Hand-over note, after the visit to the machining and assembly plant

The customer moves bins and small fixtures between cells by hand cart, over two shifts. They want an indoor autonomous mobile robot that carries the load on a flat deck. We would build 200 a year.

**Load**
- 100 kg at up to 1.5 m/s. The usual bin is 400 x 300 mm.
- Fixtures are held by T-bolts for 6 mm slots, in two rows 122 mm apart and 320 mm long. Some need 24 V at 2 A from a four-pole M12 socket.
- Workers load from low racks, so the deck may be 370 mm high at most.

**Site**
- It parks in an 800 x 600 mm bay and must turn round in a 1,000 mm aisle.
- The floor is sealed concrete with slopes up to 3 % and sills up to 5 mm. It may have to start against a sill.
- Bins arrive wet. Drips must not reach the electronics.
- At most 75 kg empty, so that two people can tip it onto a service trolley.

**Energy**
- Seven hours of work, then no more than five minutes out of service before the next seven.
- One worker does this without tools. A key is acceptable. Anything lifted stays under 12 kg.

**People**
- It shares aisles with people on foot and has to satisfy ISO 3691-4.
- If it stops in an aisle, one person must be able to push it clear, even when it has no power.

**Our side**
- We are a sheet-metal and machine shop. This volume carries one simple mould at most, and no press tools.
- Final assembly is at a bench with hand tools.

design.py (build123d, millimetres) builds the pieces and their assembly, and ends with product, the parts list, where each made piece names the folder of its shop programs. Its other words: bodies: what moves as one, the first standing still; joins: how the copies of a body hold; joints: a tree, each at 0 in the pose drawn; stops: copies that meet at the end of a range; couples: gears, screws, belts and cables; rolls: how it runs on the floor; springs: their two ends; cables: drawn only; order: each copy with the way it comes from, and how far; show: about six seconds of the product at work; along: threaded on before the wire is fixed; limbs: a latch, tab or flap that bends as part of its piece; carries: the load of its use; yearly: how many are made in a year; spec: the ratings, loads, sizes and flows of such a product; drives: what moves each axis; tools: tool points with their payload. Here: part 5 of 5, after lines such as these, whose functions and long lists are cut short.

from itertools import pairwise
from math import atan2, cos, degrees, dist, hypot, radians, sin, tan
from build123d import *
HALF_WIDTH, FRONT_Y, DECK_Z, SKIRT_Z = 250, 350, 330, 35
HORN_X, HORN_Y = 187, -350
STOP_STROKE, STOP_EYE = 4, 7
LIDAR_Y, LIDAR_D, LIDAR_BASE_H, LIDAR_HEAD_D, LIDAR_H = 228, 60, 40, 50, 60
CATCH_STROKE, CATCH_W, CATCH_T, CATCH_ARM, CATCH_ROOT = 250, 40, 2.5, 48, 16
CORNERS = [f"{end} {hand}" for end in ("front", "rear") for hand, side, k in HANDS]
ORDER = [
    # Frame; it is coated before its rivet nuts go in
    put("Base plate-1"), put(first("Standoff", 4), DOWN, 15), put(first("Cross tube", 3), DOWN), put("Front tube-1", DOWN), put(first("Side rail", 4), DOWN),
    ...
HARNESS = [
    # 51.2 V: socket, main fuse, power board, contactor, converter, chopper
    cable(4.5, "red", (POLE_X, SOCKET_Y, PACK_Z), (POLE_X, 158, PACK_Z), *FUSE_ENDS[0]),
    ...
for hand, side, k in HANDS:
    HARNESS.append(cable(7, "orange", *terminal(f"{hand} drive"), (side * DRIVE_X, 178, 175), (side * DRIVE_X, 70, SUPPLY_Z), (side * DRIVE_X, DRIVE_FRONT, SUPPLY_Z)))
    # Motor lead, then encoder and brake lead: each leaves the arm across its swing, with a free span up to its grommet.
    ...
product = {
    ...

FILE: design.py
    # Rails
    #   51.2 V (58.4 V full), 25 A: sixteen cells, through pack fuse (30 A), management unit, drawer connector and main fuse (25 A) to 32 A terminals on the power board; 4 mm2, red and black.
    #   51.2 V for the drives, 2 x 15 A: from the power board behind the contactor; 2 x 1.5 mm2, orange. A motor draws 4.6 A, 9.3 A at its peak. All fuses on these rails are for 80 V.
    #     A 47 ohm resistor charges this rail before the contactor closes. The chopper, behind a 7.5 A fuse, holds it at 60 V and takes the 185 J of a laden stop when the pack can't.
    #   24 V, 6 A: from the converter (5 A fuse on the power board) to the control board; grey. Every branch that leaves the board has a fuse below the rating of its sockets:
    #     computer 2.5 A, payload 3 A (its socket, plug and 0.34 mm2 cores are for 4 A), and 1 A each for the drives' logic, for safety controller and scanner, for the safe rail, and for the small users.
    #   24 V safe, 1 A: through that fuse and a contact of the safety controller, for the contactor's coil and both brakes; yellow.
    #   24 V reserve, 0.5 A: the release battery, kept charged from the 24 V rail. It frees the brakes with the pack flat or out, through a third contact of each stop button.
    #     The nose button's two cores for it run in its yellow lead and pass on into the one between safety controller and control board.
    #   5 V, 0.5 A and 3.3 V: made on the control board. The drives feed their encoders with 5 V, the computer its camera.
    # Users
    #   Each motor: its servo drive, orange lead. Each encoder: the input of that drive, green lead.
    #   Each brake: the safe rail, through release switch and parking transistor; its two cores run in the drive's grey lead and pass on into the green one. No drive output feeds it.
    #   Servo drives, inertial unit, payload socket and computer: 24 V and CAN from their plugs on the control board, grey.
    #   Management unit: fed by the cells; wake line and CAN from the control board, grey, through the drawer connector. Charge gauge: the management unit.
    #   Lidar (24 V, Ethernet), camera (USB) and antenna: the computer, black.
    #   Safety controller, inputs: two channels each from the three stop buttons, the release switch and the safety scanner; the start button's second contact, the contactor's mirror contact
    #     and the chopper's thermal switch; yellow. Five of its six contacts are used: both torque-off inputs of the drives, the safe rail, the precharge, and the signal to the control board.
    #     When they open the motors lose their torque, the brakes close and the contactor drops, whatever computer and firmware do. A welded contactor bars the restart.
    #   Safety scanner: 24 V and both wheels' encoder signals from the control board, grey; its two outputs go straight to the safety controller, yellow. It watches 140 degrees ahead at ankle height,
    #     over a field that grows with the speed to 2 m, and trips when a wheel passes 1.5 m/s ahead or 0.3 m/s astern. The robot goes on by itself 2 s after the field is clear.
    #   Release switch: only while its key is held over, it opens both its channels and changes both poles of the brakes to the reserve, so that the robot can be pushed but not driven.
    #     Letting go, or any stop button, closes the brakes.
    #   Start button: one contact wakes the management unit, which switches the pack on, and the control board reads a long press on it as off. The other alone resets the safety controller.
    #   Lamp, light bars, fan and sounder: transistor outputs of the control board, grey.
    # Plugs on the leads, and the single cores within a lead, are left out
    "cables": HARNESS,
    "order": ORDER,
    "show": [{"light": True, "seconds": 0.3}, {"move": {"roll": 600}, "seconds": 1.3},
             {"move": {"roll": 480, **{f"{corner} swivel": 180 for corner in CORNERS}}, "seconds": 0.6}, {"move": {"roll": 0}, "seconds": 1.8},
             {"move": {"right stop": STOP_STROKE, "lock": 90}, "seconds": 0.4}, {"move": {"pack": CATCH_STROKE - 10}, "seconds": 0.9}, {"move": {"pack": 0}, "seconds": 0.9},
             {"move": {"right stop": 0, "lock": 0}, "seconds": 0.3}],
    "spec": {"size": [FRONT_Y - HORN_Y, 2 * HALF_WIDTH, DECK_Z + LIDAR_H], "grams": 60000, "volts": 51.2, "watts": 130, "run_hours": 7},
}
